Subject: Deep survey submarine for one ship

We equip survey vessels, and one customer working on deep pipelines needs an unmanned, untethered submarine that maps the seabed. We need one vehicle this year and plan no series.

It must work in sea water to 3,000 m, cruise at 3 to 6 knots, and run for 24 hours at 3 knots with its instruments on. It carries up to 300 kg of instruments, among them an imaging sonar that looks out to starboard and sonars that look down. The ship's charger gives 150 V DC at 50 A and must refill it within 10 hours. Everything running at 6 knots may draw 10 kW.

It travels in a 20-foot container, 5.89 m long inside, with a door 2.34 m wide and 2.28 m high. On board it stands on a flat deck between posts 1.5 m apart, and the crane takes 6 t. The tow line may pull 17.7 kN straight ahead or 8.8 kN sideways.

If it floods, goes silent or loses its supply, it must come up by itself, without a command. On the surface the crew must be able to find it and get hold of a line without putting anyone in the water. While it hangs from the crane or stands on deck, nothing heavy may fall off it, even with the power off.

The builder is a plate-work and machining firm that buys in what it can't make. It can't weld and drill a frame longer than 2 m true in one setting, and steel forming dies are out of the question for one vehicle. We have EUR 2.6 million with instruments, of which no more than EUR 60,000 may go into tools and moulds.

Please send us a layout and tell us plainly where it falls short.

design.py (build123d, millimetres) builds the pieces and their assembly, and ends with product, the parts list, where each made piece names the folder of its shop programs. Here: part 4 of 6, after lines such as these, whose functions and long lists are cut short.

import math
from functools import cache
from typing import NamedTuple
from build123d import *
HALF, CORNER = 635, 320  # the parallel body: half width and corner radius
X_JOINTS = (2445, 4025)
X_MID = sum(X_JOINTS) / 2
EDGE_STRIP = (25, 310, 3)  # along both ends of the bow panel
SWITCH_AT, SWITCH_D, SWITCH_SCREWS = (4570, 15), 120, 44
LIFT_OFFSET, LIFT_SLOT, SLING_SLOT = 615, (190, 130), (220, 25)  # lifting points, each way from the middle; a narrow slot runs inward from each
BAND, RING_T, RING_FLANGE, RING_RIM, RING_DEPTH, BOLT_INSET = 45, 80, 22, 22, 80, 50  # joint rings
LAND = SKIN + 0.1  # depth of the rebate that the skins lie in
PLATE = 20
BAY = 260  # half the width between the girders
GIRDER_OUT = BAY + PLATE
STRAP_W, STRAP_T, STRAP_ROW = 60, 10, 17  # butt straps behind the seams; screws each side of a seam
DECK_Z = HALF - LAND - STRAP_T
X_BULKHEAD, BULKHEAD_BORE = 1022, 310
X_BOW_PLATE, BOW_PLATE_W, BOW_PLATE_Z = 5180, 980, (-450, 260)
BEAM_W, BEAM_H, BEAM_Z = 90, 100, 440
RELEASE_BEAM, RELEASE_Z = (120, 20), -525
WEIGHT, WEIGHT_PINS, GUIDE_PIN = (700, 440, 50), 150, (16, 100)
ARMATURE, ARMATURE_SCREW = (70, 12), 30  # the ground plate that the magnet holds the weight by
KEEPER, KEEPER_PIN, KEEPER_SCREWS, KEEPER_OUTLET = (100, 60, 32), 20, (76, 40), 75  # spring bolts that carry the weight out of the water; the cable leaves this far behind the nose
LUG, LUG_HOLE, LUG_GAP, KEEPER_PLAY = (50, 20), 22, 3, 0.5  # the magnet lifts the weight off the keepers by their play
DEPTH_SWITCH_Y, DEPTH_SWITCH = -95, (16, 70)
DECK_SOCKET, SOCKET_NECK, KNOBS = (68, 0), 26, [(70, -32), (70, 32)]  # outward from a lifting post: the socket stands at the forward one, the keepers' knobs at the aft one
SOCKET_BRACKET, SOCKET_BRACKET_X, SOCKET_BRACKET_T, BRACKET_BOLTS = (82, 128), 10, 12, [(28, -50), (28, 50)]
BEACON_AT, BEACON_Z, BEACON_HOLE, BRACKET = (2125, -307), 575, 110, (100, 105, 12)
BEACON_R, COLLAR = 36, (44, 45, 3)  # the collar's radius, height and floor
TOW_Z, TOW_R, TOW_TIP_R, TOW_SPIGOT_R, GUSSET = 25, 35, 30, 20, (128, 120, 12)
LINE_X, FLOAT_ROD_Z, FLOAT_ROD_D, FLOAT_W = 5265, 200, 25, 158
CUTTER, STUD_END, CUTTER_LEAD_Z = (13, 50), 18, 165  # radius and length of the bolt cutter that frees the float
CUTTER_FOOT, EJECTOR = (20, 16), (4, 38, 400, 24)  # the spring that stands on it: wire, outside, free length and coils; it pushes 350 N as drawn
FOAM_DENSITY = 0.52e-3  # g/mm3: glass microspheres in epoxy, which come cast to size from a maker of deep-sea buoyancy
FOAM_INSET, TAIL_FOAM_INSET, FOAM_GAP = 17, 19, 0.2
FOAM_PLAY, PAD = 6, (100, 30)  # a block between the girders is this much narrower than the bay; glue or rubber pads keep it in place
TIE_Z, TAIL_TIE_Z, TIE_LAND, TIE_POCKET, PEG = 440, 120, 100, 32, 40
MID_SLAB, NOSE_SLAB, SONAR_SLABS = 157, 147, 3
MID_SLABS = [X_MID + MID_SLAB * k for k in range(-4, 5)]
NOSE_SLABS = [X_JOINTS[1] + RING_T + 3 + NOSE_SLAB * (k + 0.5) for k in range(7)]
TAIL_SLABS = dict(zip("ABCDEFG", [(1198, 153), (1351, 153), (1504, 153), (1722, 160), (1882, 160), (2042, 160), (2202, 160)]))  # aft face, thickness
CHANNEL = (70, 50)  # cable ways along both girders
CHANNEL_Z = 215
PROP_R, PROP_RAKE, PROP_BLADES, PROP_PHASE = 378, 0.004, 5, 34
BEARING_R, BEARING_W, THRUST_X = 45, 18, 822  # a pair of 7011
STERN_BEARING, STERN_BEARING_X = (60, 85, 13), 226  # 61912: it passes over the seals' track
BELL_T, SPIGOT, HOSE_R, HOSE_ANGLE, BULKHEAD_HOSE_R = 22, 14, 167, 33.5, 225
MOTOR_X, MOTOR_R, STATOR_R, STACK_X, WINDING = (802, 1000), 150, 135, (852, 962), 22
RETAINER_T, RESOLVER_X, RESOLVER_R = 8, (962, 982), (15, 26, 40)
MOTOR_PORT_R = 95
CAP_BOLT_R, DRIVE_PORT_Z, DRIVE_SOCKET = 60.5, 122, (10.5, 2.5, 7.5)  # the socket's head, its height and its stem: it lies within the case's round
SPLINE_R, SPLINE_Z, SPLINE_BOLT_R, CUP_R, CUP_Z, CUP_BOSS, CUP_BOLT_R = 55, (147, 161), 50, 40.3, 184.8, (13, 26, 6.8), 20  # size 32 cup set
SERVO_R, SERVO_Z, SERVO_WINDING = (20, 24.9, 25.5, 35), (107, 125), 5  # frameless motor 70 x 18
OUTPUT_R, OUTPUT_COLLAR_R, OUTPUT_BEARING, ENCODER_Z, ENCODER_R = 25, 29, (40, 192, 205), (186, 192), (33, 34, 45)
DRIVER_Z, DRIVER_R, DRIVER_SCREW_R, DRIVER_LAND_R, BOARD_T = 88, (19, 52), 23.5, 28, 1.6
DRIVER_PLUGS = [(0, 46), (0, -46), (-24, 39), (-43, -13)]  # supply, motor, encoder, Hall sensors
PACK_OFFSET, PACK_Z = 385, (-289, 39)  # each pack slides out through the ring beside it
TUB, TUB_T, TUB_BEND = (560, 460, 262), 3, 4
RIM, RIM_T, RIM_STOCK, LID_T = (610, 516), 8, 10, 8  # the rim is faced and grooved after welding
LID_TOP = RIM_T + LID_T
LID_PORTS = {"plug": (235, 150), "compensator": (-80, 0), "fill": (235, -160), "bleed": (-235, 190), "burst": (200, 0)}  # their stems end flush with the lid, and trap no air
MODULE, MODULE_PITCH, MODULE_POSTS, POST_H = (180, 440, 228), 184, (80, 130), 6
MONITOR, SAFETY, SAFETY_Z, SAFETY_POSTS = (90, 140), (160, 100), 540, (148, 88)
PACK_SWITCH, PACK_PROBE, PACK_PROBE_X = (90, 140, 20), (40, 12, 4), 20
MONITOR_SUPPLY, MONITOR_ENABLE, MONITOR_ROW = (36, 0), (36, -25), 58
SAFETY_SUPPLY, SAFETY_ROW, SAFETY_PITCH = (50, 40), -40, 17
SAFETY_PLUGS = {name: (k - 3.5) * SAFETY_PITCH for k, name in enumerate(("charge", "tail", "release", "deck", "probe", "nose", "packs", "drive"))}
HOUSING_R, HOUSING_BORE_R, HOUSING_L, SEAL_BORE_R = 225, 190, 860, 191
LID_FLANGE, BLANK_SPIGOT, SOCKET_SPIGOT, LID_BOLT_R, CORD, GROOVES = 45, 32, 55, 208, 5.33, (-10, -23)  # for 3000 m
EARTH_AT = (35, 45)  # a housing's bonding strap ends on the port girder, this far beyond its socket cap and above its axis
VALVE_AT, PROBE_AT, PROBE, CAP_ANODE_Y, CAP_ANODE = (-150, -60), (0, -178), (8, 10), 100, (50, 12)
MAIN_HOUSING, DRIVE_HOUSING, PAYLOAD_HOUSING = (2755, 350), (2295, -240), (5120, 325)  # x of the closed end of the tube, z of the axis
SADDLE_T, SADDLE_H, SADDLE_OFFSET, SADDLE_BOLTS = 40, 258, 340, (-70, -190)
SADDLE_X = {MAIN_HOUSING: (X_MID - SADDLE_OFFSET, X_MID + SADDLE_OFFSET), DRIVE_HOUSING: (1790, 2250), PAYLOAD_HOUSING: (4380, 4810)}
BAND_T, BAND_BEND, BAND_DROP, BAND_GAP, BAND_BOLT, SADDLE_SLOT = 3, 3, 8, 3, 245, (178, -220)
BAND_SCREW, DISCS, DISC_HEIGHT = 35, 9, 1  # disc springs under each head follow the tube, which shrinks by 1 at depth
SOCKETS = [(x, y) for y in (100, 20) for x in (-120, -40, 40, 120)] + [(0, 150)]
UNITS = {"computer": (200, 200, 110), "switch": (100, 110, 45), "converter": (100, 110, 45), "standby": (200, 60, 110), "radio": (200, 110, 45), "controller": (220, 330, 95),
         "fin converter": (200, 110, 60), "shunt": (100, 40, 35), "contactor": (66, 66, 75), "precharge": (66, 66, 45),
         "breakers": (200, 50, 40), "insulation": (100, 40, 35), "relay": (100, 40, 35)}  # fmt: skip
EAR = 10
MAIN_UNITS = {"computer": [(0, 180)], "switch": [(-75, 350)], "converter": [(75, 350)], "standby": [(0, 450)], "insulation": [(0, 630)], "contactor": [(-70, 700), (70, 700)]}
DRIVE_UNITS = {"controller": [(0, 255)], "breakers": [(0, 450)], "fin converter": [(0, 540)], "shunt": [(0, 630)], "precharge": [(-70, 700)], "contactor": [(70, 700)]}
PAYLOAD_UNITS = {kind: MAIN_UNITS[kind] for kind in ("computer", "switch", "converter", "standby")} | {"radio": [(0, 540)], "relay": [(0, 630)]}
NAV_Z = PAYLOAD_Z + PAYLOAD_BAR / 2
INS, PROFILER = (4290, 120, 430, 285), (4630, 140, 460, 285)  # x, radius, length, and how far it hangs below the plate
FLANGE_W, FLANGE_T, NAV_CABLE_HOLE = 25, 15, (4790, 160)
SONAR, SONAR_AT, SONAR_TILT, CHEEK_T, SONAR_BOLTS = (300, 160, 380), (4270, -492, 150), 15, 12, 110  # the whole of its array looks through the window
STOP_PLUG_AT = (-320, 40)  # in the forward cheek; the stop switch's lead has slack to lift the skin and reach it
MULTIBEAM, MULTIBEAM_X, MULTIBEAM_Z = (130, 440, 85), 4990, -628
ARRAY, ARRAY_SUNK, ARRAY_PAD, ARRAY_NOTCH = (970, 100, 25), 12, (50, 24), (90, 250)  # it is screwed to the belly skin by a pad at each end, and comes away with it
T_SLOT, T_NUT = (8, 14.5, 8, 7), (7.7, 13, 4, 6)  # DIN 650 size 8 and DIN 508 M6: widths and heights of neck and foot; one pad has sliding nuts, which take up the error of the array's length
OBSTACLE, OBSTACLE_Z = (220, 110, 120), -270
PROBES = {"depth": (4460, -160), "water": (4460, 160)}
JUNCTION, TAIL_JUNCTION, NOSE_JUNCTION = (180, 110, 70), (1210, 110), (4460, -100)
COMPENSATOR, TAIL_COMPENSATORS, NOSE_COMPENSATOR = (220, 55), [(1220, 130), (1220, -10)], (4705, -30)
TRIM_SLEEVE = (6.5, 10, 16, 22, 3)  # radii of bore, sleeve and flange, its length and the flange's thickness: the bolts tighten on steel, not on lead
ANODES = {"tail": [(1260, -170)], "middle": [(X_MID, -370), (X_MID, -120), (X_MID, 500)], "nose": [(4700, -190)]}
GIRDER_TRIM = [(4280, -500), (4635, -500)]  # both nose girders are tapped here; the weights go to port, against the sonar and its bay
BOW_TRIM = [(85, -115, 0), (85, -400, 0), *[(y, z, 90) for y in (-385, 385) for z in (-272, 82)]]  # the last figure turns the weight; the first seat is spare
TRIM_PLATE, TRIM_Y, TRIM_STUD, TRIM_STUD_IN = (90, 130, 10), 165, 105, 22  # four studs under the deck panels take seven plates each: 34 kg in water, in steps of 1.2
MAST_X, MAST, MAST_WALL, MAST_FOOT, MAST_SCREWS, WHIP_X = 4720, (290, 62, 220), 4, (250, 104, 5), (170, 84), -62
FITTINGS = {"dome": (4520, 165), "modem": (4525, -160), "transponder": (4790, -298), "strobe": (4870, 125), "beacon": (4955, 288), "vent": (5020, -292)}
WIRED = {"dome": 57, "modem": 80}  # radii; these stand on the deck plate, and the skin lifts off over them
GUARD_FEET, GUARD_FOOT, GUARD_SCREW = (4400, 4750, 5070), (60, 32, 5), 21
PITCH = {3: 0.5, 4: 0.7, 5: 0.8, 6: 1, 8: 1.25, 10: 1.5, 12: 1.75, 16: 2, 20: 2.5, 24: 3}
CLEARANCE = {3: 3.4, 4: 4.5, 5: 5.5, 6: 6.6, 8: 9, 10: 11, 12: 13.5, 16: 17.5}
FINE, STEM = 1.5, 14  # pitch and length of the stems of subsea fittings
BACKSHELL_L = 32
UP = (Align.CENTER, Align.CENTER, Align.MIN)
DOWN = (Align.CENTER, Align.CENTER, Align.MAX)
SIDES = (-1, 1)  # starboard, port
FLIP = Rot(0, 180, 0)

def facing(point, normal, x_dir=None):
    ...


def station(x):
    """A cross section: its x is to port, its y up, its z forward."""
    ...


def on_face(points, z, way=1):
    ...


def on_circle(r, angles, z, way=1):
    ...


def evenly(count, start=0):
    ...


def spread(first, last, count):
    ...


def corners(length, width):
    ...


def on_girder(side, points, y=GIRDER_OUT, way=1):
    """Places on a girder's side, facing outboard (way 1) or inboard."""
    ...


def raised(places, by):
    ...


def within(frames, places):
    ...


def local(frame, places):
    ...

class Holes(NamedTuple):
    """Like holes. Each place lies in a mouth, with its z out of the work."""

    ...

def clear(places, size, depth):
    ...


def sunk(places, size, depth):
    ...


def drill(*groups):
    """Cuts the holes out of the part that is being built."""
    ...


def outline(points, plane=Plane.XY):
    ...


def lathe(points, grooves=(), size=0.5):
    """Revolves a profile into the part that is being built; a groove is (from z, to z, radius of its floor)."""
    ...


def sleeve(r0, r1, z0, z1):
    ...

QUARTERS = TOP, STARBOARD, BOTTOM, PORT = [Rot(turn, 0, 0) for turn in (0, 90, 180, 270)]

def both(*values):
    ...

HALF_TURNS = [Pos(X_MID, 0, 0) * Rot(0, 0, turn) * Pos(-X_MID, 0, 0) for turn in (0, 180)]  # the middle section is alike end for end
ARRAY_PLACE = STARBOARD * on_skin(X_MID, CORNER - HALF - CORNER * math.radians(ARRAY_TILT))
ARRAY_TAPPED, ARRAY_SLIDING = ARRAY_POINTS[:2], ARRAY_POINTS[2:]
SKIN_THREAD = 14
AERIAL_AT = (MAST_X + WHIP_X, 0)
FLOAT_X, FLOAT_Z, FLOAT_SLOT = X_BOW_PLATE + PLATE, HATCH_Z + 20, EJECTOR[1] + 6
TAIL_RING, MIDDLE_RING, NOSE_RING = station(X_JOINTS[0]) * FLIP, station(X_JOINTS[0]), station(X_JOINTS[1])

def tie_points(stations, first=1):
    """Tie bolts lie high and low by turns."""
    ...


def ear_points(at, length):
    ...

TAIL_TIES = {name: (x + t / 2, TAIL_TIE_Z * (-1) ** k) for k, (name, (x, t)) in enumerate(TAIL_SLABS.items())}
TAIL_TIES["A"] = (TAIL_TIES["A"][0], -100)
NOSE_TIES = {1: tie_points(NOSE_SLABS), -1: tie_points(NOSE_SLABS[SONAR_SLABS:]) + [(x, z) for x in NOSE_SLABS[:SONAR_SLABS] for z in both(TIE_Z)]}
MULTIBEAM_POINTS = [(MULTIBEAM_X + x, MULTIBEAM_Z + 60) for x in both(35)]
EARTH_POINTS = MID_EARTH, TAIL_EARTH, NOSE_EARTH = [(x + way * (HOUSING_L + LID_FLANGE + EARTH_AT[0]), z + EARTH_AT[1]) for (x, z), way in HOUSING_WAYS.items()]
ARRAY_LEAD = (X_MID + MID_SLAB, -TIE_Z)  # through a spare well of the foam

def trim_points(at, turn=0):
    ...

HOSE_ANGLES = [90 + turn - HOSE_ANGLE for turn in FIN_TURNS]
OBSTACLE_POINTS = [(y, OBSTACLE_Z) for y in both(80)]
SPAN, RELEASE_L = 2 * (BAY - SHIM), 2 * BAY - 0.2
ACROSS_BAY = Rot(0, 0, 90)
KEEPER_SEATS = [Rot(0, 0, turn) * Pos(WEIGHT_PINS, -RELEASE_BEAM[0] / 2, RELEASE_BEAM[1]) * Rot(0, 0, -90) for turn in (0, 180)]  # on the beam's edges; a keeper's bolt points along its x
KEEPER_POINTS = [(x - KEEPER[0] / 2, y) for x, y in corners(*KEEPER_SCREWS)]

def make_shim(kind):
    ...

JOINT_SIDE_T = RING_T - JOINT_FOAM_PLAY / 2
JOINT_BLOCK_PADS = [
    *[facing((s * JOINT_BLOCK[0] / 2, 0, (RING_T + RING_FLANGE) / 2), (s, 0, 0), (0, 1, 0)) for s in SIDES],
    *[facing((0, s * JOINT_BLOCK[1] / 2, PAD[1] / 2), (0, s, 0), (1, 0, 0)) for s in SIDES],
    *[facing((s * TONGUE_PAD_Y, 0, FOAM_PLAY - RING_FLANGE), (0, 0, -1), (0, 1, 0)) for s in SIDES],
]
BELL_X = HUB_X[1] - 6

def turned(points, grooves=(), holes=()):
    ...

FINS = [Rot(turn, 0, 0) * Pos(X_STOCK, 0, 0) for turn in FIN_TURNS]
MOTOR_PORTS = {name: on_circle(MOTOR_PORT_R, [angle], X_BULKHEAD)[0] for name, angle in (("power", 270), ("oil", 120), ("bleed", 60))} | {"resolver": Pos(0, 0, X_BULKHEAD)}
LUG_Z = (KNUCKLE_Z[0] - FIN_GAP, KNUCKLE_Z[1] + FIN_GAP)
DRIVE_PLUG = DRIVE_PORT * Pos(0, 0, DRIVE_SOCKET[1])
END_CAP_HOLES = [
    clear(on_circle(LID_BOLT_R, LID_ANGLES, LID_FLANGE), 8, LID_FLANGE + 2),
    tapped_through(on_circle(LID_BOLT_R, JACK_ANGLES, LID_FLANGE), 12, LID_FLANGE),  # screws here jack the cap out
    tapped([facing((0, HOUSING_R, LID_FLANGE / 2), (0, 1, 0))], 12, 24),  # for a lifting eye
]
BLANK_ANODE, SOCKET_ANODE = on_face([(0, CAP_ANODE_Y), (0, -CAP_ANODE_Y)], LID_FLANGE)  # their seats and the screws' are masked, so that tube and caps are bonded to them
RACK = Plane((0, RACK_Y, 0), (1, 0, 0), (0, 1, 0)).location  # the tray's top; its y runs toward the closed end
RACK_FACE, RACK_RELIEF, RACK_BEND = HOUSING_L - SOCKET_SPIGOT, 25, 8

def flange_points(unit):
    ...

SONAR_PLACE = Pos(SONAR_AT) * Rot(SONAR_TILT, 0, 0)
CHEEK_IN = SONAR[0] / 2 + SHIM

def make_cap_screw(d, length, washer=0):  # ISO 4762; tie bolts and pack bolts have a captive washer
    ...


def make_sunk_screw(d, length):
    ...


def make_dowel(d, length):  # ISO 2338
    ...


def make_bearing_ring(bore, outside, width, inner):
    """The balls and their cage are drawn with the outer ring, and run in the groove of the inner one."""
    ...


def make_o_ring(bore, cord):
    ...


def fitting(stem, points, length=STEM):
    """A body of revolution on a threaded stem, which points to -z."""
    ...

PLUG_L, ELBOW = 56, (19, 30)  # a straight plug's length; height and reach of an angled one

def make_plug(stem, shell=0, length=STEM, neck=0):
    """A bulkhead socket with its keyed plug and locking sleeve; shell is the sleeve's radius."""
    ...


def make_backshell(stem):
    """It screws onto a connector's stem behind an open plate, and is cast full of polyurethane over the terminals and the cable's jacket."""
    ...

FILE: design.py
def make_elbow(stem, length):
    with BuildPart() as elbow:
        r = stem / 2 + 4
        fitting(stem, [(r, 0), (r, 7), (r - 2, 7), (r - 2, ELBOW[0] + r - 2)], length)
        with Locations((0, 0, ELBOW[0])):
            Cylinder(r - 5, ELBOW[1], rotation=(0, 90, 0), align=UP)
    return elbow.part


def make_pod(stem, points, length=STEM):
    with BuildPart() as pod:
        fitting(stem, points, length)
    return pod.part


def make_fill_valve(length=STEM):
    return make_pod(16, [(12, 0), (12, 6), (7, 6), (7, 14)], length)


PLUG_NUT, WIRED_STEM, DECK_PLUG_L = (12, 7), STRAP_T + STEM, 45  # thread and length of a fin plug's nut, which turns while the plug stays still


def make_drive_socket():
    r, top, length = DRIVE_SOCKET
    return turned([(0, -length), (8, -length), (8, 0), (r, 0), (r, top), (PLUG_NUT[0] / 2, top), (PLUG_NUT[0] / 2, top - PLUG_NUT[1] - 1), (0, top - PLUG_NUT[1] - 1)])


def make_deck_plug():
    """Its sleeve screws onto a deck unit's stem, under the deck plate."""
    return turned([(0, -DECK_PLUG_L), (6, -DECK_PLUG_L), (12, -22), (12, 0), (8, 0), (8, -STEM - 1), (0, -STEM - 1)])


def caged(points, r, height, hoops, rings=(), length=STEM):
    """A deck unit inside a guard of wire hoops and rings."""
    with BuildPart() as unit:
        fitting(16, [(r + 6, 0), (r + 6, 8), *points], length)
        for turn in evenly(2 * hoops, 20)[:hoops]:
            plane = Plane(Rot(0, 0, turn) * Plane.XZ.location)
            with BuildLine(plane):
                FilletPolyline((-r, 4), (-r, height), (r, height), (r, 4), radius=0.8 * r)
            with BuildSketch(Plane(plane.from_local_coords((-r, 4)), z_dir=(0, 0, 1))):
                Circle(3.5 - turn / 900)
            sweep()
            height += 6
        for z in rings:
            with Locations((0, 0, z)):
                Torus(r, 2.5)
    return unit.part


def make_modem():
    return caged([(50, 8), (50, 34), (54, 34), (54, 116), (46, 130), (24, 136)], WIRED["modem"] - 6, 146, 3, (45, 82), WIRED_STEM)


def make_strobe():
    return caged([(22, 8), (22, 100), (17, 114), (8, 120)], 48, 150, 2)


def make_stop_switch():
    with BuildPart() as switch:
        lathe([(0, -12), (11, -12), (11, 0), (SWITCH_D / 2, 0), (SWITCH_D / 2, 3), (SWITCH_D / 2 - 5, 6), (0, 6)])
        drill(clear(on_face([(0, s * SWITCH_SCREWS) for s in SIDES], 6), 5, 6))
    return switch.part


def make_stop_key():
    with BuildPart() as key:
        lathe(sleeve(0, 26, 0, 8))
        Box(10, 48, 20, align=UP)
    return key.part


def eared(length, width, height, screw, ear_t):
    """A case with an ear at each end."""
    Box(length + 4 * EAR, min(width, 3 * EAR), ear_t, align=UP)
    with BuildSketch() as case:
        RectangleRounded(length, width, 6)
    extrude(case.sketch, height)
    drill(clear(on_face(ear_points((0, 0), length), ear_t), screw, ear_t))


UNIT_EAR, BOX_EAR = 6, 10


def make_unit(kind):
    length, width, height = UNITS[kind]
    with BuildPart() as unit:
        eared(length, width, height, 5, UNIT_EAR)
        if kind in ("contactor", "precharge"):
            with Locations(*[(x, 0, height) for x in both(16)]):
                Cylinder(4, 14, align=UP)  # terminal studs
        elif kind != "standby":
            with Locations((0, 0, height)):
                with GridLocations(14, 1, int(length / 14) - 1, 1):
                    Box(7, width, 16, mode=Mode.SUBTRACT)  # cooling fins
    return unit.part


JUNCTION_PORTS = [(x, y) for y in both(26) for x in (-66, -22, 22, 66)] + [(x, 0) for x in both(44)]
GLAND_L, NOZZLE = 22, (-70, 133)


def make_junction_box():
    with BuildPart() as box:
        eared(*JUNCTION, 8, BOX_EAR)
        with Locations(*on_face(JUNCTION_PORTS, JUNCTION[2])):
            Cylinder(11, GLAND_L, align=UP)
    return box.part


def make_compensator():
    length, r = COMPENSATOR
    with BuildPart() as can:
        eared(length, 50, 20, 8, BOX_EAR)
        with Locations((0, 0, r + 8)):
            Cylinder(r, length - 10, rotation=(0, 90, 0))
        with Locations((NOZZLE[0], 0, r)):
            Cylinder(8, NOZZLE[1] - r, align=UP)
    return can.part

def make_cell_module():
    """Pouch cells in trays between two end plates, under a backplane."""
    with BuildPart() as module:
        Box(*MODULE, align=UP)
        with Locations(*[(s * MODULE[0] / 2, y, 0) for s in SIDES for y in spread(-195, 195, 14)]):
            Box(8, 3, MODULE[2] - 15, align=UP, mode=Mode.SUBTRACT)
        posts = on_face(corners(*MODULE_POSTS), MODULE[2])
        with Locations(*posts):
            Cylinder(3.2, POST_H, align=UP)
        with Locations(*[(0, s * 190, MODULE[2]) for s in SIDES]):
            Cylinder(6, 10, align=UP)  # terminals
        drill(Holes(raised(posts, POST_H), 3, POST_H))
    return module.part


def make_pack_switch():
    with BuildPart() as switch:
        Box(*PACK_SWITCH, align=UP)
        drill(clear(on_face(corners(*MODULE_POSTS), PACK_SWITCH[2]), 3, PACK_SWITCH[2]))
    return switch.part


def make_pack_probe():
    with BuildPart() as probe:
        Box(*PACK_PROBE, align=UP)
    return probe.part


def make_pad(*size):
    with BuildPart() as pad:
        Box(*size, align=UP)
    return pad.part


def make_cap_anode():
    r, height = CAP_ANODE
    return turned([(0, 0), (r, 0), (r, height / 2), (r - 10, height), (0, height)], holes=[sunk(on_face([(0, 0)], height), 10, height)])


def make_trim_plate():
    with BuildPart() as lead_plate:
        with BuildSketch():
            RectangleRounded(*TRIM_PLATE[:2], 8)
            Circle(CLEARANCE[12] / 2, mode=Mode.SUBTRACT)
        extrude(amount=TRIM_PLATE[2])
    return lead_plate.part


def make_block(size, points, hole, well, seat):
    """A cast block of zinc or lead with sunk bolt holes."""
    with BuildPart() as block:
        Box(*size, align=UP)
        chamfer(block.faces().sort_by(Axis.Z)[-1].edges(), 6)
        drill(Holes(on_face(points, size[2]), hole, size[2] + 1), Holes(on_face(points, size[2]), well, size[2] - seat))
    return block.part


MAGNET = (ARMATURE[0], RELEASE_Z + HALF - WEIGHT[2] - ARMATURE[1])


def make_release_magnet():
    with BuildPart() as magnet:
        lathe([(0, -MAGNET[1]), (MAGNET[0], -MAGNET[1]), (MAGNET[0], 0), (9, 0), (9, 30), (0, 30)], size=1)
        drill(Holes(on_face([(x, 0) for x in both(40)], 0), 10, 20))
    return magnet.part


def make_armature():
    return turned(sleeve(0, ARMATURE[0], 0, ARMATURE[1]), holes=[sunk(on_face([(0, 0)], ARMATURE[1]), 12, ARMATURE[1])])


def make_keeper():  # drawn shut, as one piece
    with BuildPart() as keeper:
        Box(*KEEPER, align=(Align.MAX, Align.CENTER, Align.MIN))
        chamfer(keeper.edges().filter_by(Axis.Z), 3)
        with Locations(facing((0, 0, KEEPER[2] / 2), (1, 0, 0))):
            Cylinder(KEEPER_PIN / 2, LUG_GAP + LUG[1] + 5, align=UP)
        chamfer(keeper.faces().sort_by(Axis.X)[-1].edges(), 3)
        with Locations((-KEEPER_OUTLET, 0, KEEPER[2])):
            Cylinder(6, GLAND_L, align=UP)
        drill(clear(on_face(KEEPER_POINTS, KEEPER[2]), 8, KEEPER[2]))
    return keeper.part


KNOB_STEM = SOCKET_BRACKET_T + STEM


def make_keeper_knob():
    return make_pod(16, [(11, 0), (11, 50), (7, 50), (7, 64), (16, 68), (16, 80), (12, 82)], KNOB_STEM)


def make_canister(unit, beams):
    """Hangs by its flange under the navigation plate."""
    x, r, length, below = unit
    with BuildPart() as can:
        lathe([(0, -below), (r, -below), (r, -FLANGE_T), (r + FLANGE_W, -FLANGE_T), (r + FLANGE_W, 0), (r, 0), (r, length - below), (0, length - below)], size=2)
        drill(clear(on_face([(px - x, py) for px, py in flange_points(unit)], 0), 8, FLANGE_T))
        with Locations(*on_circle(60, evenly(3), length - below)):
            Cylinder(13, 35, align=UP)  # sockets
        if beams:
            with Locations(*[Rot(0, 0, a) * Pos(0.55 * r, 0, -below) * Rot(0, -20, 0) for a in evenly(4, 45)]):
                Cylinder(42, 36, mode=Mode.SUBTRACT)  # the Doppler log's four transducers
    return can.part


def make_sonar():
    length, depth, height = SONAR
    with BuildPart() as sonar:
        Box(*SONAR)
        chamfer(sonar.edges().filter_by(Axis.Y), 12)
        with Locations(facing((0, -depth / 2, -50), (0, -1, 0))):
            Box(200, 200, 6, align=UP)  # receiving array
        with Locations(facing((-85, -depth / 2, 85), (0, -1, 0))):
            Cylinder(25, 8, align=UP)  # projector
        with Locations(facing((0, depth / 2, -140), (0, 1, 0))):
            Cylinder(13, 25, align=UP)
        drill(Holes([facing((s * length / 2, 0, z), (s, 0, 0)) for s in SIDES for z in both(SONAR_BOLTS)], 10, 24))
    return sonar.part


ARRAY_GLAND = on_girder(-1, [ARRAY_LEAD], HALF - ARRAY_NOTCH[0] + 10, -1)[0]  # its tip
ARRAY_SEAT = -LAND - 0.15  # the flat pads lie under the round skin on their edges


def tee(neck, foot, neck_h, foot_h):
    """Across x, with its shoulders at z = 0."""
    half = [(foot / 2, -foot_h), (foot / 2, 0), (neck / 2, 0), (neck / 2, neck_h)]
    return outline(half + [(-y, z) for y, z in reversed(half)], Plane.YZ)


def make_t_nut():
    with BuildPart() as nut:
        extrude(tee(*T_NUT), T_NUT[1] / 2, both=True)
        Hole(3)
    return nut.part


def make_array():
    with BuildPart() as array:
        with Locations((0, 0, -ARRAY_SUNK)):
            Box(*ARRAY, align=DOWN)
        with Locations(*[(s * (ARRAY[0] - ARRAY_PAD[0]) / 2, 0, ARRAY_SEAT) for s in SIDES]):
            Box(*ARRAY_PAD, ARRAY_SUNK, align=DOWN)
        with Locations(*local(ARRAY_PLACE, [ARRAY_GLAND])):
            Cylinder(8, GLAND_L, align=DOWN)
        extrude(Pos(ARRAY[0] / 2, 0, ARRAY_SEAT - T_SLOT[2]) * tee(*T_SLOT), ARRAY_PAD[0], both=True, mode=Mode.SUBTRACT)
        drill(Holes(on_face(ARRAY_TAPPED, ARRAY_SEAT), 6, SKIN_THREAD))
    return array.part


MULTIBEAM_GLAND = facing((-MULTIBEAM[0] / 2, NAV_CABLE_HOLE[1], 38), (-1, 0, 0))


def make_multibeam():
    length, width, height = MULTIBEAM
    with BuildPart() as head:
        Box(length, width, height, align=UP)
        with Locations((0, 0, height)):
            Box(length, SPAN, 50, align=DOWN)
        with Locations(MULTIBEAM_GLAND):
            Cylinder(11, GLAND_L, align=UP)
        drill(Holes([facing((x - MULTIBEAM_X, s * SPAN / 2, z - MULTIBEAM_Z), (0, s, 0)) for s in SIDES for x, z in MULTIBEAM_POINTS], 10, 26))
    return head.part


def make_obstacle_sonar():
    with BuildPart() as head:
        Box(*OBSTACLE, align=UP)
        fillet(head.faces().sort_by(Axis.Z)[-1].edges().filter_by(Axis.Y), 50)
        Cylinder(12, 24, align=DOWN)
        drill(Holes(on_face([(y, 0) for y, z in OBSTACLE_POINTS], 0, -1), 8, 18))
    return head.part


# ================================================================ where everything lies
HULL = Location((0, 0, HALF), (0, 0, 90))  # on its belly, with the nose toward +y
HERE, AXLE = [Location()], station(0)
SHAFT_LINE = AXLE * Rot(0, 0, PROP_PHASE)
AFT_STACK = [Pos(X_MID - PACK_OFFSET, 0, z) for z in PACK_Z]
PACKS = within(HALF_TURNS, AFT_STACK)
MAIN = Pos(MAIN_HOUSING[0], 0, MAIN_HOUSING[1]) * AXLE
DRIVE, PAYLOAD = [Pos(x, 0, z) * AXLE * FLIP for x, z in (DRIVE_HOUSING, PAYLOAD_HOUSING)]
HOUSINGS = [MAIN, DRIVE, PAYLOAD]
BLANK_CAPS, SOCKET_CAPS = within(HOUSINGS, [FLIP]), raised(HOUSINGS, HOUSING_L)
SADDLES = [Pos(x - SADDLE_T / 2, 0, housing[1]) * AXLE for housing, xs in SADDLE_X.items() for x in xs]
BEAMS = [Pos(X_MID + x, 0, BEAM_Z) for x in both(LIFT_OFFSET)]
RELEASE = Pos(X_MID, 0, RELEASE_Z) * ACROSS_BAY
JOINT_FACES = [TAIL_RING, NOSE_RING]
NAV = Pos(0, 0, NAV_Z)
CANISTERS = [NAV * Pos(unit[0], 0) for unit in (INS, PROFILER)]
PROBE_PLACES = within([NAV], on_face(PROBES.values(), 0, -1))
OBSTACLE_PLACE = station(X_BOW_PLATE + PLATE) * Pos(0, OBSTACLE_Z)
WINDOW_PLACE = Plane.XZ.offset(HALF).location
SWITCH = on_girder(-1, [SWITCH_AT], HALF)
ON_DECK = {name: [Pos(x, y, DECK_Z + STRAP_T if name in WIRED else HALF)] for name, (x, y) in FITTINGS.items()}
AERIAL_PLUG = Pos(*AERIAL_AT, DECK_Z + STRAP_T)
STOP_PLUG = station(SONAR_AT[0] + CHEEK_IN + CHEEK_T) * Pos(STOP_PLUG_AT)
AFT_BEACON = [Pos(*BEACON_AT, BEACON_Z + BRACKET[2] + COLLAR[2])]
BEAM_TURNS = [beam * Rot(0, 0, turn) for beam, turn in zip(BEAMS, (180, 0))]  # x points to the nearer end
SOCKET_BRACKETS = raised(BEAM_TURNS, BEAM_H)
DECK_SOCKET_PLACE = SOCKET_BRACKETS[1] * Pos(*DECK_SOCKET, SOCKET_BRACKET_T)
KNOB_PLACES = within(SOCKET_BRACKETS[:1], on_face(KNOBS, SOCKET_BRACKET_T))
KEEPERS = within([RELEASE], KEEPER_SEATS)
WEIGHT_TOP = Pos(X_MID, 0, WEIGHT[2] - HALF)
BACKSHELLS = [AERIAL_PLUG * Pos(0, 0, -STRAP_T), STOP_PLUG * Pos(0, 0, -CHEEK_T), DECK_SOCKET_PLACE * Pos(0, 0, -SOCKET_BRACKET_T)]
DEPTH_SWITCH_PLACE = RELEASE * Pos(DEPTH_SWITCH_Y, 0, RELEASE_BEAM[1])
CUTTER_PLACE = station(FLOAT_X) * Pos(0, FLOAT_ROD_Z)
TRIM_SEATS = [beam * Pos(0, y, BEAM_H) for beam in BEAMS for y in both(TRIM_Y)]
GUARD_Z = HALF + GUARD_FOOT[2]
CELL_Z = TUB_T - TUB[2]
CELLS = [Pos(k * MODULE_PITCH, 0, CELL_Z) * Rot(0, 0, 180 * k) for k in (-1, 0, 1)]
MONITOR_Z = CELL_Z + MODULE[2] + POST_H
PACK_PROBE_PLACE = facing((PACK_PROBE_X, TUB_T - TUB[1] / 2, CELL_Z + TUB_BEND + PACK_PROBE[1] / 2), (0, 1, 0), (1, 0, 0))  # water sinks under the oil
BUSHES = [Pos(0, 0, LUG_Z[0]), Pos(0, 0, LUG_Z[1]) * FLIP]
TIE_SCREW, TIE_WASHER, ANODE_SEAT, TRIM_SEAT, STANDOFF = TIE_LAND + PLATE, 30, 8, TRIM_SLEEVE[3], 10


def inboard(side, points):
    return on_girder(side, points, BAY, -1)


def outboard(points, y=GIRDER_OUT):
    return [place for side in SIDES for place in on_girder(side, points, y)]


def shim_places(points):
    return [place for point in points for side in SIDES for place in inboard(side, [point])]


def on_axle(*stations):
    return [SHAFT_LINE * Pos(0, 0, z) for z in stations]


def on_fins(*heights):
    return within(FINS, [Pos(0, 0, z) for z in heights])


def mouths(frames, holes):
    return within(frames, holes.places)


def key_place(r, sink, z):
    return facing((r - sink, 0, z), (1, 0, 0), (0, 0, 1))


def slab_place(x, thickness, side=1, high=1):
    """A slab about a station; a port slab is turned over for starboard, or upside down."""
    return facing((x - side * high * (thickness - FOAM_GAP) / 2, 0, 0), (side * high, 0, 0), (0, side, 0))


def tied_slabs(side, ties, thickness):
    return [slab_place(x, thickness, side, math.copysign(1, z)) for x, z in ties]


def tail_slab_places(name, sides):
    x, thickness = TAIL_SLABS[name]
    return [slab_place(x + thickness / 2, thickness, side) for side in sides]


def tapered_places(name):
    x, thickness = TAIL_SLABS[name]
    return [slab_place(x + thickness / 2, thickness, side, side) for side in SIDES]


def lid_port(*names):
    return within(PACKS, on_face([LID_PORTS[name] for name in names], LID_TOP))


def unit_places(kind):
    return [housing * RACK * Pos(x, -z) for housing, units in zip(HOUSINGS, (MAIN_UNITS, DRIVE_UNITS, PAYLOAD_UNITS)) for x, z in units.get(kind, [])]


def ear_screws(frames, length, ear):
    return within(frames, on_face(ear_points((0, 0), length), ear))


MID_TIES = tie_points(MID_SLABS, -1)
SONAR_TIES = NOSE_TIES[-1][len(NOSE_SLABS) - SONAR_SLABS :]
TIE_BOLTS = [
    *outboard([TAIL_TIES["A"]], GIRDER_OUT + TIE_LAND),
    *within(HALF_TURNS, on_girder(-1, MID_TIES, GIRDER_OUT + TIE_LAND)),
    *[place for side in SIDES for place in on_girder(side, NOSE_TIES[side], GIRDER_OUT + TIE_LAND)],
]
PEG_BOLTS = outboard(list(TAIL_TIES.values())[1:], GIRDER_OUT + TIE_LAND)
JUNCTIONS = inboard(1, [TAIL_JUNCTION]) + inboard(-1, [NOSE_JUNCTION])
COMPENSATOR_PLACES = inboard(-1, [*TAIL_COMPENSATORS, NOSE_COMPENSATOR])
JOINT_BLOCKS = within(HALF_TURNS, [MIDDLE_RING])
JOINT_PADS = within(JOINT_BLOCKS, JOINT_BLOCK_PADS)
JOINT_SIDES = [slab_place(x + way * (RING_T - JOINT_SIDE_T / 2), JOINT_SIDE_T, side) for x in X_JOINTS for way in SIDES for side in SIDES]
TAIL_PADS = inboard(-1, [(x, -z) for x, z in list(TAIL_TIES.values())[1:]])
CAP_ANODES = [place for blank, socket in zip(BLANK_CAPS, SOCKET_CAPS) for place in (blank * BLANK_ANODE, socket * SOCKET_ANODE)]
ANODE_PLACES = [place for points in ANODES.values() for side in SIDES for place in inboard(side, points)]
TRIM_PLACES = [*inboard(1, GIRDER_TRIM), *[station(X_BOW_PLATE) * Pos(y, z) * FLIP * Rot(0, 0, turn) for y, z, turn in BOW_TRIM[1:]]]
MOTOR_PLUGS = {name: AXLE * place for name, place in MOTOR_PORTS.items()}
MAIN_PLUGS, DRIVE_PLUGS, PAYLOAD_PLUGS = [within([cap], on_face(SOCKETS, LID_FLANGE)) for cap in SOCKET_CAPS]
TRIM_SLEEVES = within(TRIM_PLACES, on_face(trim_points((0, 0)), TRIM_SEAT))
EARTH_SCREWS = inboard(1, EARTH_POINTS)


# ================================================================ cables
def spot(place, x=0, y=0, z=0):
    return (place * Pos(x, y, z)).position


def way_of(frame, way):
    return spot(frame, *way) - frame.position


def listed(vector):
    return [round(v, 4) for v in vector]


def cable(d, points, frame=TOP, finish="black rubber", bend=3.2):
    """Straight runs between the points, with bends of so many diameters' radius."""
    points = [spot(HULL * frame, *p) for p in points]
    ways = [(b - a).normalized() for a, b in zip(points, points[1:])]
    through = [(points[0], ways[0])]
    for here, before, after in zip(points[1:], ways, ways[1:]):
        back = bend * d * math.tan(math.radians(before.get_angle(after)) / 2)
        through += [(here - before * back, before), (here + after * back, after)]
    through.append((points[-1], ways[-1]))
    return {"d": d, "finish": finish, "through": [["hull", listed(p), listed(w)] for p, w in through]}


def lead(place, height, reach):
    """From the end of a plug or gland, straight out."""
    return [spot(place, z=height), spot(place, z=height + reach)]


def gland(box, k, reach=60):
    """Straight into one of a junction box's glands."""
    return lead(JUNCTIONS[box] * Pos(JUNCTION_PORTS[k]), JUNCTION[2] + GLAND_L, reach)[::-1]


def fin_hose(k):
    out, bell, bulkhead = DRIVE_PLUG * Pos(ELBOW[1], 0, ELBOW[0]), *[AXLE * on_circle(r, [HOSE_ANGLES[k]], 0)[0] for r in (HOSE_R, BULKHEAD_HOSE_R)]
    y, z = bulkhead.position.Y, bulkhead.position.Z
    through = [spot(FINS[k] * out), spot(FINS[k] * out, 10), spot(bell, z=BELL_X - 8), spot(bell, z=MOTOR_X[0] + 30), spot(bulkhead, z=MOTOR_X[1] - 40)]
    return cable(10, [*through, (1085, y, z), (1085, 0.65 * y, 0.65 * z), *gland(0, (0, 4, 5, 1)[k], 100)])


def from_main(k, y):
    """From a socket of the main housing down and aft, through the cable ways of its saddles."""
    out = lead(MAIN_PLUGS[k], PLUG_L, 66)
    return [*out, (out[1].X, y, MAIN_HOUSING[1] + SADDLE_SLOT[1])]


def tail_cable(d, y, main, drive):
    side, run, end = math.copysign(1, y), from_main(main, y), lead(DRIVE_PLUGS[drive], PLUG_L, 66)[::-1]
    channel = side * (BAY - CHANNEL[1] / 2), CHANNEL_Z
    return cable(d, [*run, (2800, *run[-1][1:]), (2600, *channel), (end[0].X, *channel), (end[0].X, side * 90, CHANNEL_Z), *end])


def battery_cable(pack, socket, y, x):
    run, elbow = from_main(socket, y), lid_port("plug")[pack] * Pos(ELBOW[1], 0, ELBOW[0])
    return cable(11, [*run, (X_MID + x, *run[-1][1:]), spot(elbow, 75), spot(elbow)], finish="orange rubber")


def deck_cable(name, k):
    plug, end = lead(Pos(*FITTINGS[name], DECK_Z) * FLIP, DECK_PLUG_L, 26), gland(1, k, 50)
    down = math.copysign(178, plug[0].Y)
    return cable(6, [*plug, (4190, down, plug[1].Z), (4190, down, 30), (end[0].X, end[0].Y, 30), *end])


def nozzle(k, reach):
    return lead(COMPENSATOR_PLACES[k] * Pos(NOZZLE[0], 0), NOZZLE[1], reach)


def canister_lead(which, k, reach):
    _, _, length, below = (INS, PROFILER)[which]
    return lead(CANISTERS[which] * on_circle(60, evenly(3), length - below)[k], 35, reach)


def keeper_cable(side, keeper, knob):
    """Up between the packs, aft through the saddle's cable way, and up to its knob."""
    out, end, z = lead(keeper * Pos(-KEEPER_OUTLET, 0), KEEPER[2] + GLAND_L, 60), lead(knob * FLIP, KNOB_STEM, 0)[0], MAIN_HOUSING[1] + SADDLE_SLOT[1]
    run = [(X_MID - 65, side * 125, -200), (X_MID - 65, side * 125, z), (2950, side * 158, z), (2800, side * 158, z), (end.X, end.Y, z)]
    return cable(6, [*out, *run, end], finish="blue plastic", bend=12)


def array_cable(turn, socket):
    """Forward between the packs and the girder, and through the joint's cable way."""
    start, end = spot(turn * ARRAY_GLAND), lead(PAYLOAD_PLUGS[socket], PLUG_L, 22)[::-1]
    y, way = math.copysign(BAY - 20, start.Y), math.copysign(BAY - 38, start.Y)
    run = [(start.X, y, start.Z), (3905, y, start.Z), (3935, way, start.Z + 60), (3935, way, CHANNEL_Z - 24), (end[0].X, way, CHANNEL_Z - 24)]
    return cable(6, [start, *run, *end])


def bonding_strap(cap, earth):
    """From a screw of a socket cap to the port girder."""
    screw = max(mouths([cap], END_CAP_HOLES[0]), key=lambda place: (round(place.position.Y), place.position.Z))
    return cable(4, [spot(screw, z=8), spot(screw, z=EARTH_AT[0]), spot(earth, z=8)], finish="green plastic")


def hull_cables():
    stop_y, magnet, sounder = 9 - HALF, from_main(1, -168), spot(Pos(MULTIBEAM_X, 0, MULTIBEAM_Z) * MULTIBEAM_GLAND, z=GLAND_L)
    aerial, radio = lead(BACKSHELLS[0] * FLIP, BACKSHELL_L, 20), lead(PAYLOAD_PLUGS[8], PLUG_L, 30)[::-1]
    behind, charge, cutter = lead(BACKSHELLS[1] * FLIP, BACKSHELL_L, 80), lead(MAIN_PLUGS[8], PLUG_L, 37), FLOAT_X + CUTTER_FOOT[1] - 3
    return [
        *[fin_hose(k) for k in range(4)],
        cable(16, lead(DRIVE_PLUGS[5], PLUG_L, 90) + lead(MOTOR_PLUGS["power"], PLUG_L, 90)[::-1], finish="orange rubber"),
        cable(8, lead(DRIVE_PLUGS[6], PLUG_L, 70) + lead(MOTOR_PLUGS["resolver"], PLUG_L, 110)[::-1]),
        cable(14, lead(DRIVE_PLUGS[1], PLUG_L, 112) + gland(0, 6, 128)),
        cable(10, nozzle(0, 70) + lead(MOTOR_PLUGS["oil"], PLUG_L, 50)[::-1], finish="clear"),
        cable(10, nozzle(1, 60) + gland(0, 2), finish="clear"),
        cable(10, nozzle(2, 45) + gland(1, 2, 86), finish="clear"),
        tail_cable(20, 192, 3, 0),
        tail_cable(10, -210, 0, 3),
        battery_cable(0, 7, 170, -45),
        battery_cable(1, 6, 150, 45),
        battery_cable(2, 5, -150, 45),
        battery_cable(3, 4, -194, 45),
        cable(6, [*magnet, (X_MID, *magnet[-1][1:]), (X_MID, DEPTH_SWITCH_Y, 0), spot(DEPTH_SWITCH_PLACE, z=DEPTH_SWITCH[1])]),
        cable(6, [spot(DEPTH_SWITCH_PLACE, DEPTH_SWITCH[0], 0, 45), spot(DEPTH_SWITCH_PLACE, -DEPTH_SWITCH_Y, 0, 45), spot(RELEASE, z=30)]),
        # to the switches in both keepers
        *[cable(3, [spot(DEPTH_SWITCH_PLACE, side * DEPTH_SWITCH[0], 0, 60), *[spot(DEPTH_SWITCH_PLACE, side * WEIGHT_PINS - DEPTH_SWITCH_Y, 0, z) for z in (60, KEEPER[2])]]) for side in SIDES],
        cable(11, [*charge, charge[1] + Vector(0, 80, 0), (charge[1].X, 80, 400), *lead(BACKSHELLS[2] * FLIP, BACKSHELL_L, 116)[::-1]], finish="orange rubber"),
        *[keeper_cable(side, keeper, knob) for side, keeper, knob in zip((1, -1), KEEPERS, KNOB_PLACES)],
        *[array_cable(turn, socket) for turn, socket in zip(HALF_TURNS, (2, 0))],
        *[bonding_strap(cap, earth) for cap, earth in zip(SOCKET_CAPS, EARTH_SCREWS)],
        cable(12, [*lead(MAIN_PLUGS[2], PLUG_L, 53), (3769, -235, CHANNEL_Z), (4119, -235, CHANNEL_Z), *lead(PAYLOAD_PLUGS[3], PLUG_L, 40)[::-1]]),
        cable(12, [*lead(PAYLOAD_PLUGS[7], PLUG_L, 40), (4119, -90, -74), *gland(1, 4, 78)]),
        deck_cable("dome", 1),
        deck_cable("modem", 3),
        cable(6, [(*AERIAL_AT, HALF + MAST[2] - 20), spot(AERIAL_PLUG, z=PLUG_L)]),
        cable(6, [*aerial, (radio[0].X, 0, aerial[1].Z), *radio]),
        cable(4, [(cutter, 0, FLOAT_ROD_Z - CUTTER_FOOT[0]), (cutter, 0, CUTTER_LEAD_Z), (5172, 0, CUTTER_LEAD_Z), (5172, -235, 40), (5160, -235, -250), (4650, -235, -250), (4560, -130, -150), (4550, -128, -100), *gland(1, 9, 40)]),
        cable(8, canister_lead(0, 0, 34) + gland(1, 0)),
        *[cable(6, [*lead(probe * FLIP, STEM, 60), (4330, 0.9 * probe.position.Y, -110), *canister_lead(0, k, 50)[::-1]]) for probe, k in zip(PROBE_PLACES, (2, 1))],
        cable(10, [*canister_lead(1, 2, 70), (4482, -108, 0), *gland(1, 6)]),
        cable(8, [*lead(PAYLOAD_PLUGS[6], PLUG_L, 30), (4129, -40, 0), (4270, -170, -20), (4270, -170, -150), (4270, -310, -150), spot(SONAR_PLACE, 0, SONAR[1] / 2 + 59, -140), spot(SONAR_PLACE, 0, SONAR[1] / 2 + 25, -140)]),
        cable(8, [*lead(PAYLOAD_PLUGS[4], PLUG_L, 30), (4129, NAV_CABLE_HOLE[1], 50), (*NAV_CABLE_HOLE, 50), (*NAV_CABLE_HOLE, sounder.Z), sounder]),
        cable(6, [*lead(OBSTACLE_PLACE * FLIP, 24, 22), (5154, -235, OBSTACLE_Z), (4640, -235, OBSTACLE_Z), (4526, -118, -210), *gland(1, 7, 50)]),
        cable(6, [(SWITCH_AT[0] - 11, stop_y, SWITCH_AT[1]), (spot(STOP_PLUG, z=PLUG_L + 30).X, stop_y, SWITCH_AT[1]), *lead(STOP_PLUG, PLUG_L, 30)[::-1]]),
        cable(6, [*behind, (behind[1].X, behind[1].Y, -160), (behind[1].X, -140, -170), *gland(1, 5)]),
        # The float's recovery line: its 20 m lie flaked between these ends
        cable(6, [(LINE_X, TOW_R, TOW_Z), (LINE_X, 62, TOW_Z), (LINE_X, 62, 85), (LINE_X, -45, 85), (LINE_X, -45, FLOAT_Z)], finish="orange plastic"),
    ]

def inner_wires():
    """Inside the fin drives, the motor, the battery packs and the three housings."""
    board, bar, top = DRIVER_Z + BOARD_T + 2, CELL_Z + MODULE[2] + 7, LID_TOP - LID_T
    supply, phases, feedback, halls = DRIVER_PLUGS
    (px, py), pitch, pins = LID_PORTS["plug"], MODULE_PITCH, HOUSING_L + LID_FLANGE - STEM
    fin = [
        (2.5, [(0, SPLINE_R, DRIVE_PORT_Z), (*supply, DRIVE_PORT_Z), (*supply, board)]),
        (2.5, [(0, -30, SERVO_Z[0] - SERVO_WINDING), (0, -30, board + 1), (*phases, board + 1)]),
        (1.5, [(-28, -9, SERVO_Z[0] - SERVO_WINDING), (-28, -9, board + 4), (*halls, board + 4)]),
        (2, [(0, 44.5, ENCODER_Z[0]), (0, 50, 170), (0, 50, 130), (*feedback, 112), (*feedback, board)]),
    ]
    motor = [
        (4, [(0, -MOTOR_PORT_R, X_BULKHEAD - STEM), (0, -MOTOR_PORT_R, 975), (0, -111, 975)]),
        (1.2, [(0, 0, X_BULKHEAD - STEM), (0, 0, 988), (0, 32, 988), (0, 32, RESOLVER_X[1])]),
    ]
    edge, probe = PACK_SWITCH[1] / 2, spot(PACK_PROBE_PLACE, 0, -PACK_PROBE[1] / 2, PACK_PROBE[2] / 2)
    pack = [
        (5, [(6 - pitch, 190, bar), (-6, 190, bar)]),
        (5, [(6, -190, bar), (pitch - 6, -190, bar)]),
        (5, [(-pitch, -184, bar), (-pitch, py, bar), (100, py, bar), (140, py, bar + 14), (px, py, bar + 14), (px, py, top)]),
        (5, [(pitch, 184, bar), (pitch, edge, bar + 4)]),  # the plus pole goes through the pack's switch
        (5, [(pitch + 25, edge, bar + 10), (pitch + 25, 110, bar + 10), (px + 4, py - 5, bar + 10), (px + 4, py - 5, top)]),
        (2, [(0, 184, bar), (0, 120, bar + 6), (0, MONITOR_ROW, bar + 6)]),
        (2, [(0, -184, bar), (0, -120, bar + 6), (0, -MONITOR_ROW, bar + 6)]),
        (2, [probe, (probe.X, probe.Y, bar + 6), (4, -MONITOR_ROW, bar + 6)]),
        (2, [(*MONITOR_ENABLE, bar + 6), (pitch - PACK_SWITCH[0] / 2, MONITOR_ENABLE[1], bar + 6)]),
        (2, [(*MONITOR_SUPPLY, bar + 6), (110, 0, bar + 6), (110, 120, bar + 22), (px - 5, py - 4, bar + 22), (px - 5, py - 4, top)]),
    ]
    row, leak = SAFETY_Z - SAFETY_ROW, [(PROBE[0], PROBE_AT[1], RACK_FACE - 5), (135, -115, 792), (135, 60, 792)]
    out = {name: [(x, -42, row), (x, 85, row + 40)] for name, x in SAFETY_PLUGS.items()}
    main = [
        *[(5, [(x, y, pins), (x, y, 785), (math.copysign(54, x), 24, 750), (math.copysign(54, x), 24, 704)]) for x, y in SOCKETS[4:8]],  # the inner studs are the bus of all four packs
        (8, [(-50, 22, 700), (50, 22, 700)]),
        (4, [(54, 24, 696), (54, 24, 660), (110, 70, 500), (110, 70, 370), (110, -15, 370)]),  # from it to the converter and the nose
        (3, [(54, 29, 700), (54, 70, 700), (40, 100, 765), (40, 100, pins)]),
        (8, [(86, 29, 700), (86, 100, 700), (120, 100, 760), (120, 100, pins)]),  # through one contactor to the tail, through the other to the deck socket
        (5, [(-86, 29, 700), (-86, 140, 700), (0, 150, 760), (0, 150, pins)]),
        (3, [(-75, -15, 350), (-75, 100, 350), (-120, 100, 760), (-120, 100, pins)]),  # data to the tail and the nose
        (3, [(-60, -15, 370), (-60, 115, 370), (36, 104, 700), (36, 104, pins)]),
        (3, [(75, -30, 405), (75, -30, 420)]),  # the standby supply: from the converter, to the computer and the safety board, and its on loop
        (3, [(0, -30, 420), (0, -30, 280)]),
        (2, [(SAFETY_SUPPLY[0], -42, 480), (SAFETY_SUPPLY[0], -42, SAFETY_Z - SAFETY_SUPPLY[1])]),
        (2, [(0, 50, 450), (0, 145, 450), (0, 145, pins)]),
        *[(2, [(SAFETY_PLUGS[name], -42, row), (SAFETY_PLUGS[name], -30, 610), (SAFETY_PLUGS[name], -30, 667)]) for name in ("charge", "drive")],  # the safety board's leads
        *[(2, [*out[name], (x, y, 760), (x, y, pins)]) for name, x, y in (("tail", -116, 96), ("release", -40, 100), ("nose", 44, 96), ("deck", 4, 147))],
        *[(2, [*out["packs"], (x, y + 5, 780), (x, y + 5, pins)]) for x, y in SOCKETS[4:8]],
        (2, [*leak, *out["probe"][::-1]]),
        (2, [(25, -25, 635), (25, 22, 635), (25, 22, 696)]),  # the insulation monitor: to the bus, to the rack as earth, and its supply and CAN
        (2, [(-40, -25, 630), (-40, -12, 630), (-60, -12, 630), (-60, -49, 630)]),
        (2, [(40, -42, 610), (40, -42, 600), (40, -10, 600), (SAFETY_SUPPLY[0], -10, SAFETY_Z - SAFETY_SUPPLY[1] + 3), (SAFETY_SUPPLY[0], -42, SAFETY_Z - SAFETY_SUPPLY[1] + 3)]),
        (3, [(-110, -49, 450), (-110, 135, 450), (-4, 146, 770), (-4, 146, pins)]),  # the deck socket's protective earth
    ]
    drive = [
        (8, [(-120, 100, pins), (-120, 100, 775), (86, 70, 700), (86, 29, 700)]),
        (8, [(54, 24, 696), (54, 24, 420)]),
        (2, [(86, 24, 704), (86, 24, 745), (-86, -5, 745), (-86, -5, 704)]),  # the precharge lies across the contactor
        (2, [(-50, -5, 700), (0, -5, 700), (25, 18, 700), (50, 18, 700)]),
        (4, [(50, 24, 700), (0, 24, 700), (0, 24, 560), (0, 0, 560)]),  # to the fins' converter, its shunt and its socket
        (3, [(0, -40, 595), (0, -40, 610)]),
        (5, [(-70, -40, 485), (-70, -40, 475)]),  # through a breaker for each fin
        (5, [(-70, -20, 450), (-70, 100, 450), (-40, 100, 760), (-40, 100, pins)]),
        (8, [(-40, 20, 420), (-40, 20, pins)]),
        (3, [(20, 20, 420), (20, 20, 760), (40, 20, 790), (40, 20, pins)]),
        (3, [(90, 10, 420), (90, 10, 450), (120, 100, 640), (120, 100, pins)]),  # data and safe torque off
        (2, [(90, -30, 733), (90, -30, 750), (124, 96, 775), (124, 96, pins)]),  # the coils of contactor and precharge
        (2, [(-60, -30, 733), (-60, -30, 755), (116, 96, 780), (116, 96, pins)]),
        (2, [*leak, (124, 104, 792), (124, 104, pins)]),
    ]
    payload = [
        (4, [(100, -15, 380), (100, 100, 380), (120, 100, 760), (120, 100, pins)]),
        (4, [(112, -15, 350), (112, 70, 350), (112, 70, 520), (120, 20, 700), (120, 20, pins)]),
        *[(3, [(x / 4 - 70, -15, 380), (x / 4 - 70, y + 50, 380), (x / 4 - 70, y + 50, 520), (x, y, 700), (x, y, pins)]) for x, y in (SOCKETS[4], SOCKETS[6])],  # the sonars
        *[(3, [(x / 4 - 70, -15, 320), (x / 4 - 70, 90, 320), (x, y, 700), (x, y, pins)]) for x, y in (SOCKETS[0], SOCKETS[2])],
        (3, [(-75, -15, 350), (-75, 115, 350), (116, 104, 770), (116, 104, pins)]),
        (3, [(75, -30, 405), (75, -30, 420)]),  # the standby supply: from the converter, to the radio, to the modem with its on loop, and through the relay to the bolt cutter
        (3, [(80, -30, 480), (80, -30, 485)]),
        (3, [(60, 50, 450), (60, 80, 450), (116, 16, 720), (116, 16, pins)]),
        (2, [(80, 50, 450), (80, 110, 450), (124, 96, 740), (124, 96, pins)]),
        (3, [(40, 10, 480), (40, 10, 630), (40, -25, 630)]),
        (3, [(30, -40, 650), (30, -40, 680), (124, 16, 760), (124, 16, pins)]),
        (3, [(-118, -30, 405), (-118, -30, 540), (-100, -30, 540)]),  # the radio: data, its line to the relay, and the aerial
        (2, [(-30, -40, 595), (-30, -40, 610)]),
        (3, [(0, -15, 570), (0, 40, 570), (0, 150, 760), (0, 150, pins)]),
        (2, [(116, 24, pins), (116, 24, 785), (116, 96, 785), (116, 96, pins)]),  # the stop switch's loop passes through
        (2, [*leak, (124, 104, 792), (124, 104, pins)]),
        (3, [(75, -30, 295), (75, -30, 280)]),
    ]
    links = [(3, [(25, -40, 350), (-25, -40, 350)]), (3, [(-75, -30, 295), (-75, -30, 280)])]
    sets = ((FINS, fin), ([AXLE], motor), (PACKS, pack), ([MAIN], main), ([DRIVE], drive), ([PAYLOAD], payload), ([MAIN, PAYLOAD], links))
    return [cable(d, points, frame, "red plastic" if wires is pack else "grey plastic") for frames, wires in sets for frame in frames for d, points in wires]


# ================================================================ the list of pieces
PLATE_ALLOY, BAR_ALLOY, HOUSING_ALLOY, STAINLESS = "aluminium 5052-H32", "aluminium 6061-T6", "aluminium 7075-T6", "stainless steel 316"
YELLOW, WHITE, ORANGE, LIME = "#fad400 paint", "#f4f6fb paint", "#f0641e paint", "#c9d21a paint"
ANODISED, BLACK, STEEL, FOAM_COLOUR = "dark grey anodised aluminium", "black plastic", "stainless steel", "#e8e2cf plastic"
PIECES, PLACES = {}, {}


def copies(name, piece, places, entry):
    PIECES[name], PLACES[name] = entry, [HULL * place for place in places]
    return [place * piece for place in PLACES[name]]


def made(name, piece, places, material, finish, **more):
    return copies(name, piece, places, {"folder": name.lower().replace(" ", "_"), "material": material, "finish": finish, **more})


def foam(name, piece, places):
    sold_as = f"syntactic buoyancy block {piece.volume / 1e6:.1f} l, {FOAM_DENSITY * 1e6:.0f} kg/m3, for 3000 m"
    return bought(name, piece, places, sold_as, FOAM_COLOUR, round(piece.volume * FOAM_DENSITY), material="epoxy")


def bought(name, piece, places, sold_as, finish=STEEL, grams=None, threads=(), **more):
    known = {"grams": grams, "threads": list(threads), **more}
    return copies(name, piece, places, {"bought": sold_as, "finish": finish, **{key: value for key, value in known.items() if value}})


def thread(male, d, place, length, pitch=None):
    return {"male": male, "d": d, "pitch": pitch or PITCH[d], "from": listed(place.position), "to": listed(spot(place, z=-length))}


def stem(d, length=STEM, pitch=FINE):
    return [thread(True, d, TOP, length, pitch)]


def bores(places, d, length, pitch=None):
    return [thread(False, d, place, length, pitch) for place in places]


def cap_screws(name, d, length, places, grade="A4"):
    return bought(name, make_cap_screw(d, length), places, f"ISO4762 M{d}x{length} {grade}")


def sunk_screws(name, d, length, places):
    return bought(name, make_sunk_screw(d, length), places, f"ISO10642 M{d}x{length} A4")


def tie_bolts(name, length, places):
    threaded = length - TIE_SCREW + 36
    sold_as = f"socket screw M12 x {length}, threaded {threaded}, with captive washer, A4"
    return bought(name, make_cap_screw(12, length, TIE_WASHER), places, sold_as, grams=round(35 + 0.88 * length), threads=[thread(True, 12, Pos(0, 0, threaded - length), threaded)])


def shims(name, kind, places):
    return made(name, make_shim(kind), places, PLATE_ALLOY, "aluminium")


def pads(name, places):
    return bought(name, make_pad(*PAD, FOAM_PLAY), places, "self-adhesive ribbed rubber pad {} x {} x {}".format(*PAD, FOAM_PLAY), "black rubber", 16, material="rubber NBR")


def dowels(name, d, length, places):
    return bought(name, make_dowel(d, length), places, f"ISO2338 {d}x{length} A4")


def o_rings(name, bore, cord, places, compound=""):
    return bought(name, make_o_ring(bore, cord), places, f"ORING {bore}x{cord} {compound}".strip(), "black rubber", material="rubber NBR")


BEARINGS = {"6001": (12, 28, 8), "6903": (17, 30, 7), "61912": STERN_BEARING, "7011": (55, 90, BEARING_W)}


def bearing_rings(name, number, inner, places):
    ring = make_bearing_ring(*BEARINGS[number], inner)
    kind = "angular contact ball bearing" if number.startswith("7") else "deep groove ball bearing"
    return bought(name, ring, places, "{} {}, {} x {} x {}".format(kind, number, *BEARINGS[number]), grams=round(ring.volume * 5.5e-3, 1), material="bearing steel 100Cr6")


PROP_MOTOR = "frameless torque motor 270 x 110, bore 170, 250 N m, 360 rpm, 150 V, 70 A, insulated for 200 V"
SERVO = "frameless servo motor 70 x 18, bore 40, 48 V, 8 A, 1.25 N m, with Hall sensors"
REDUCER = "strain wave reducer, size 32 cup set, ratio 160, 137 N m"
RESOLVER, ENCODER = "frameless resolver 80 x 20, bore 30", "absolute ring encoder, inductive, 90 x 6, bore 58, 19 bit, 5 V"
FACE_SEAL, TRANSPONDER = "mechanical face seal 55, silicon carbide, nbr", "tracking transponder with its own battery, 3000 m"
FILL_VALVE, CROSSED_ROLLER = "oil fill and bleed valve M16", "crossed roller bearing 50 x 80 x 13, one-piece rings, 20.9 kN"
SPRING_SCREW = f"socket screw M8 x {BAND_SCREW} with locking patch and {DISCS} captive disc washers DIN 2093 A 16, A4"
SKIN_SCREW = "countersunk socket screw DIN965 M6 x 16 with locking patch, A4"
CONNECTORS = {  # the radius of its sleeve, the sockets that it takes in the main, drive and payload housings, and what it is: each has a shell and a key of its own
    "Power plug": (21, ([3], [0], []), "2 poles and earth, 600 V 150 A"),
    "Phase plug": (20, ([], [5], []), "4 poles, 600 V 100 A"),
    "Charge plug": (19, ([8], [], []), "2 poles and earth, 600 V 50 A, and 8 signal contacts"),
    "Pack plug": (18, ([4, 5, 6, 7], [], []), "2 poles, 600 V 50 A, and 4 signal contacts"),
    "Branch plug": (17, ([], [1], [7]), "24 poles with screened data pairs, 48 V 10 A"),
    "Link plug": (16, ([2], [], [3]), "2 poles, 600 V 10 A, Ethernet and 6 signal contacts"),
    "Data plug": (15, ([0], [3], [0, 2, 4, 6]), "Ethernet and 6 contacts, 24 V 5 A"),
    "Resolver plug": (14, ([], [6], []), "4 screened pairs, 24 V"),
    "Coil plug": (13, ([1], [], []), "2 poles, 24 V 5 A, and 2 signal contacts"),
    "Coaxial plug": (12, ([], [], [8]), "coaxial, 50 ohm, to 3 GHz"),
}
SPARE_SOCKETS = [[k for k in range(len(SOCKETS)) if all(k not in taken[n] for _, taken, _ in CONNECTORS.values())] for n in range(len(HOUSINGS))]
BACKSHELL = "potted backshell M{} for a bulkhead connector, moulded onto its cable, 600 bar"
SWIVEL_EYE, EDGE_RUBBER = "swivel eye bolt M24, 3200 kg in any direction, stainless", "self-adhesive rubber strip {} x {} x {}".format(*EDGE_STRIP)
BEACON, STOP_SWITCH = "satellite and radio beacon with its own battery, 3000 m", "magnetic key stop switch, subsea, 24 V"


def socket_places(taken):
    return [sockets[k] for sockets, numbers in zip((MAIN_PLUGS, DRIVE_PLUGS, PAYLOAD_PLUGS), taken) for k in numbers]


def connectors(name):
    shell, taken, kind = CONNECTORS[name]
    return bought(name, make_plug(24, shell), socket_places(taken), f"subsea bulkhead connector M24 with keyed plug, shell {2 * shell}, {kind}, 600 bar", "black rubber", 12 * shell, stem(24))


def backshells(name, d, places):
    return bought(name, make_backshell(d), places, BACKSHELL.format(d), "black rubber", 2 * d, bores([TOP], d, STEM + 1, FINE))


# ================================================================ bodies, joins and the order of assembly
ALL, AXIAL, BACK = (0, 1), (0, 0, 1), (0, 0, -1)
FORE, AFT, ABOVE, BELOW = (1, 0, 0), (-1, 0, 0), (0, 0, 1), (0, 0, -1)


def named(name, share=ALL):
    """The copies of a piece with their places, or share k of n of them."""
    k, n = share
    size = len(PLACES[name]) // n
    return [(f"{name}-{i + 1}", PLACES[name][i]) for i in range(k * size, (k + 1) * size)]


def of(*names, share=ALL):
    return [copy for name in names for copy, _ in named(name, share)]


def joined(kind, first, *others):
    """Joins each copy of one piece to the copies of the others that go with it."""
    joins = []
    for other in others:
        a, b = of(first), of(other)
        count = max(len(a), len(b))
        joins += [[a[i * len(a) // count], b[i * len(b) // count], kind] for i in range(count)]
    return joins
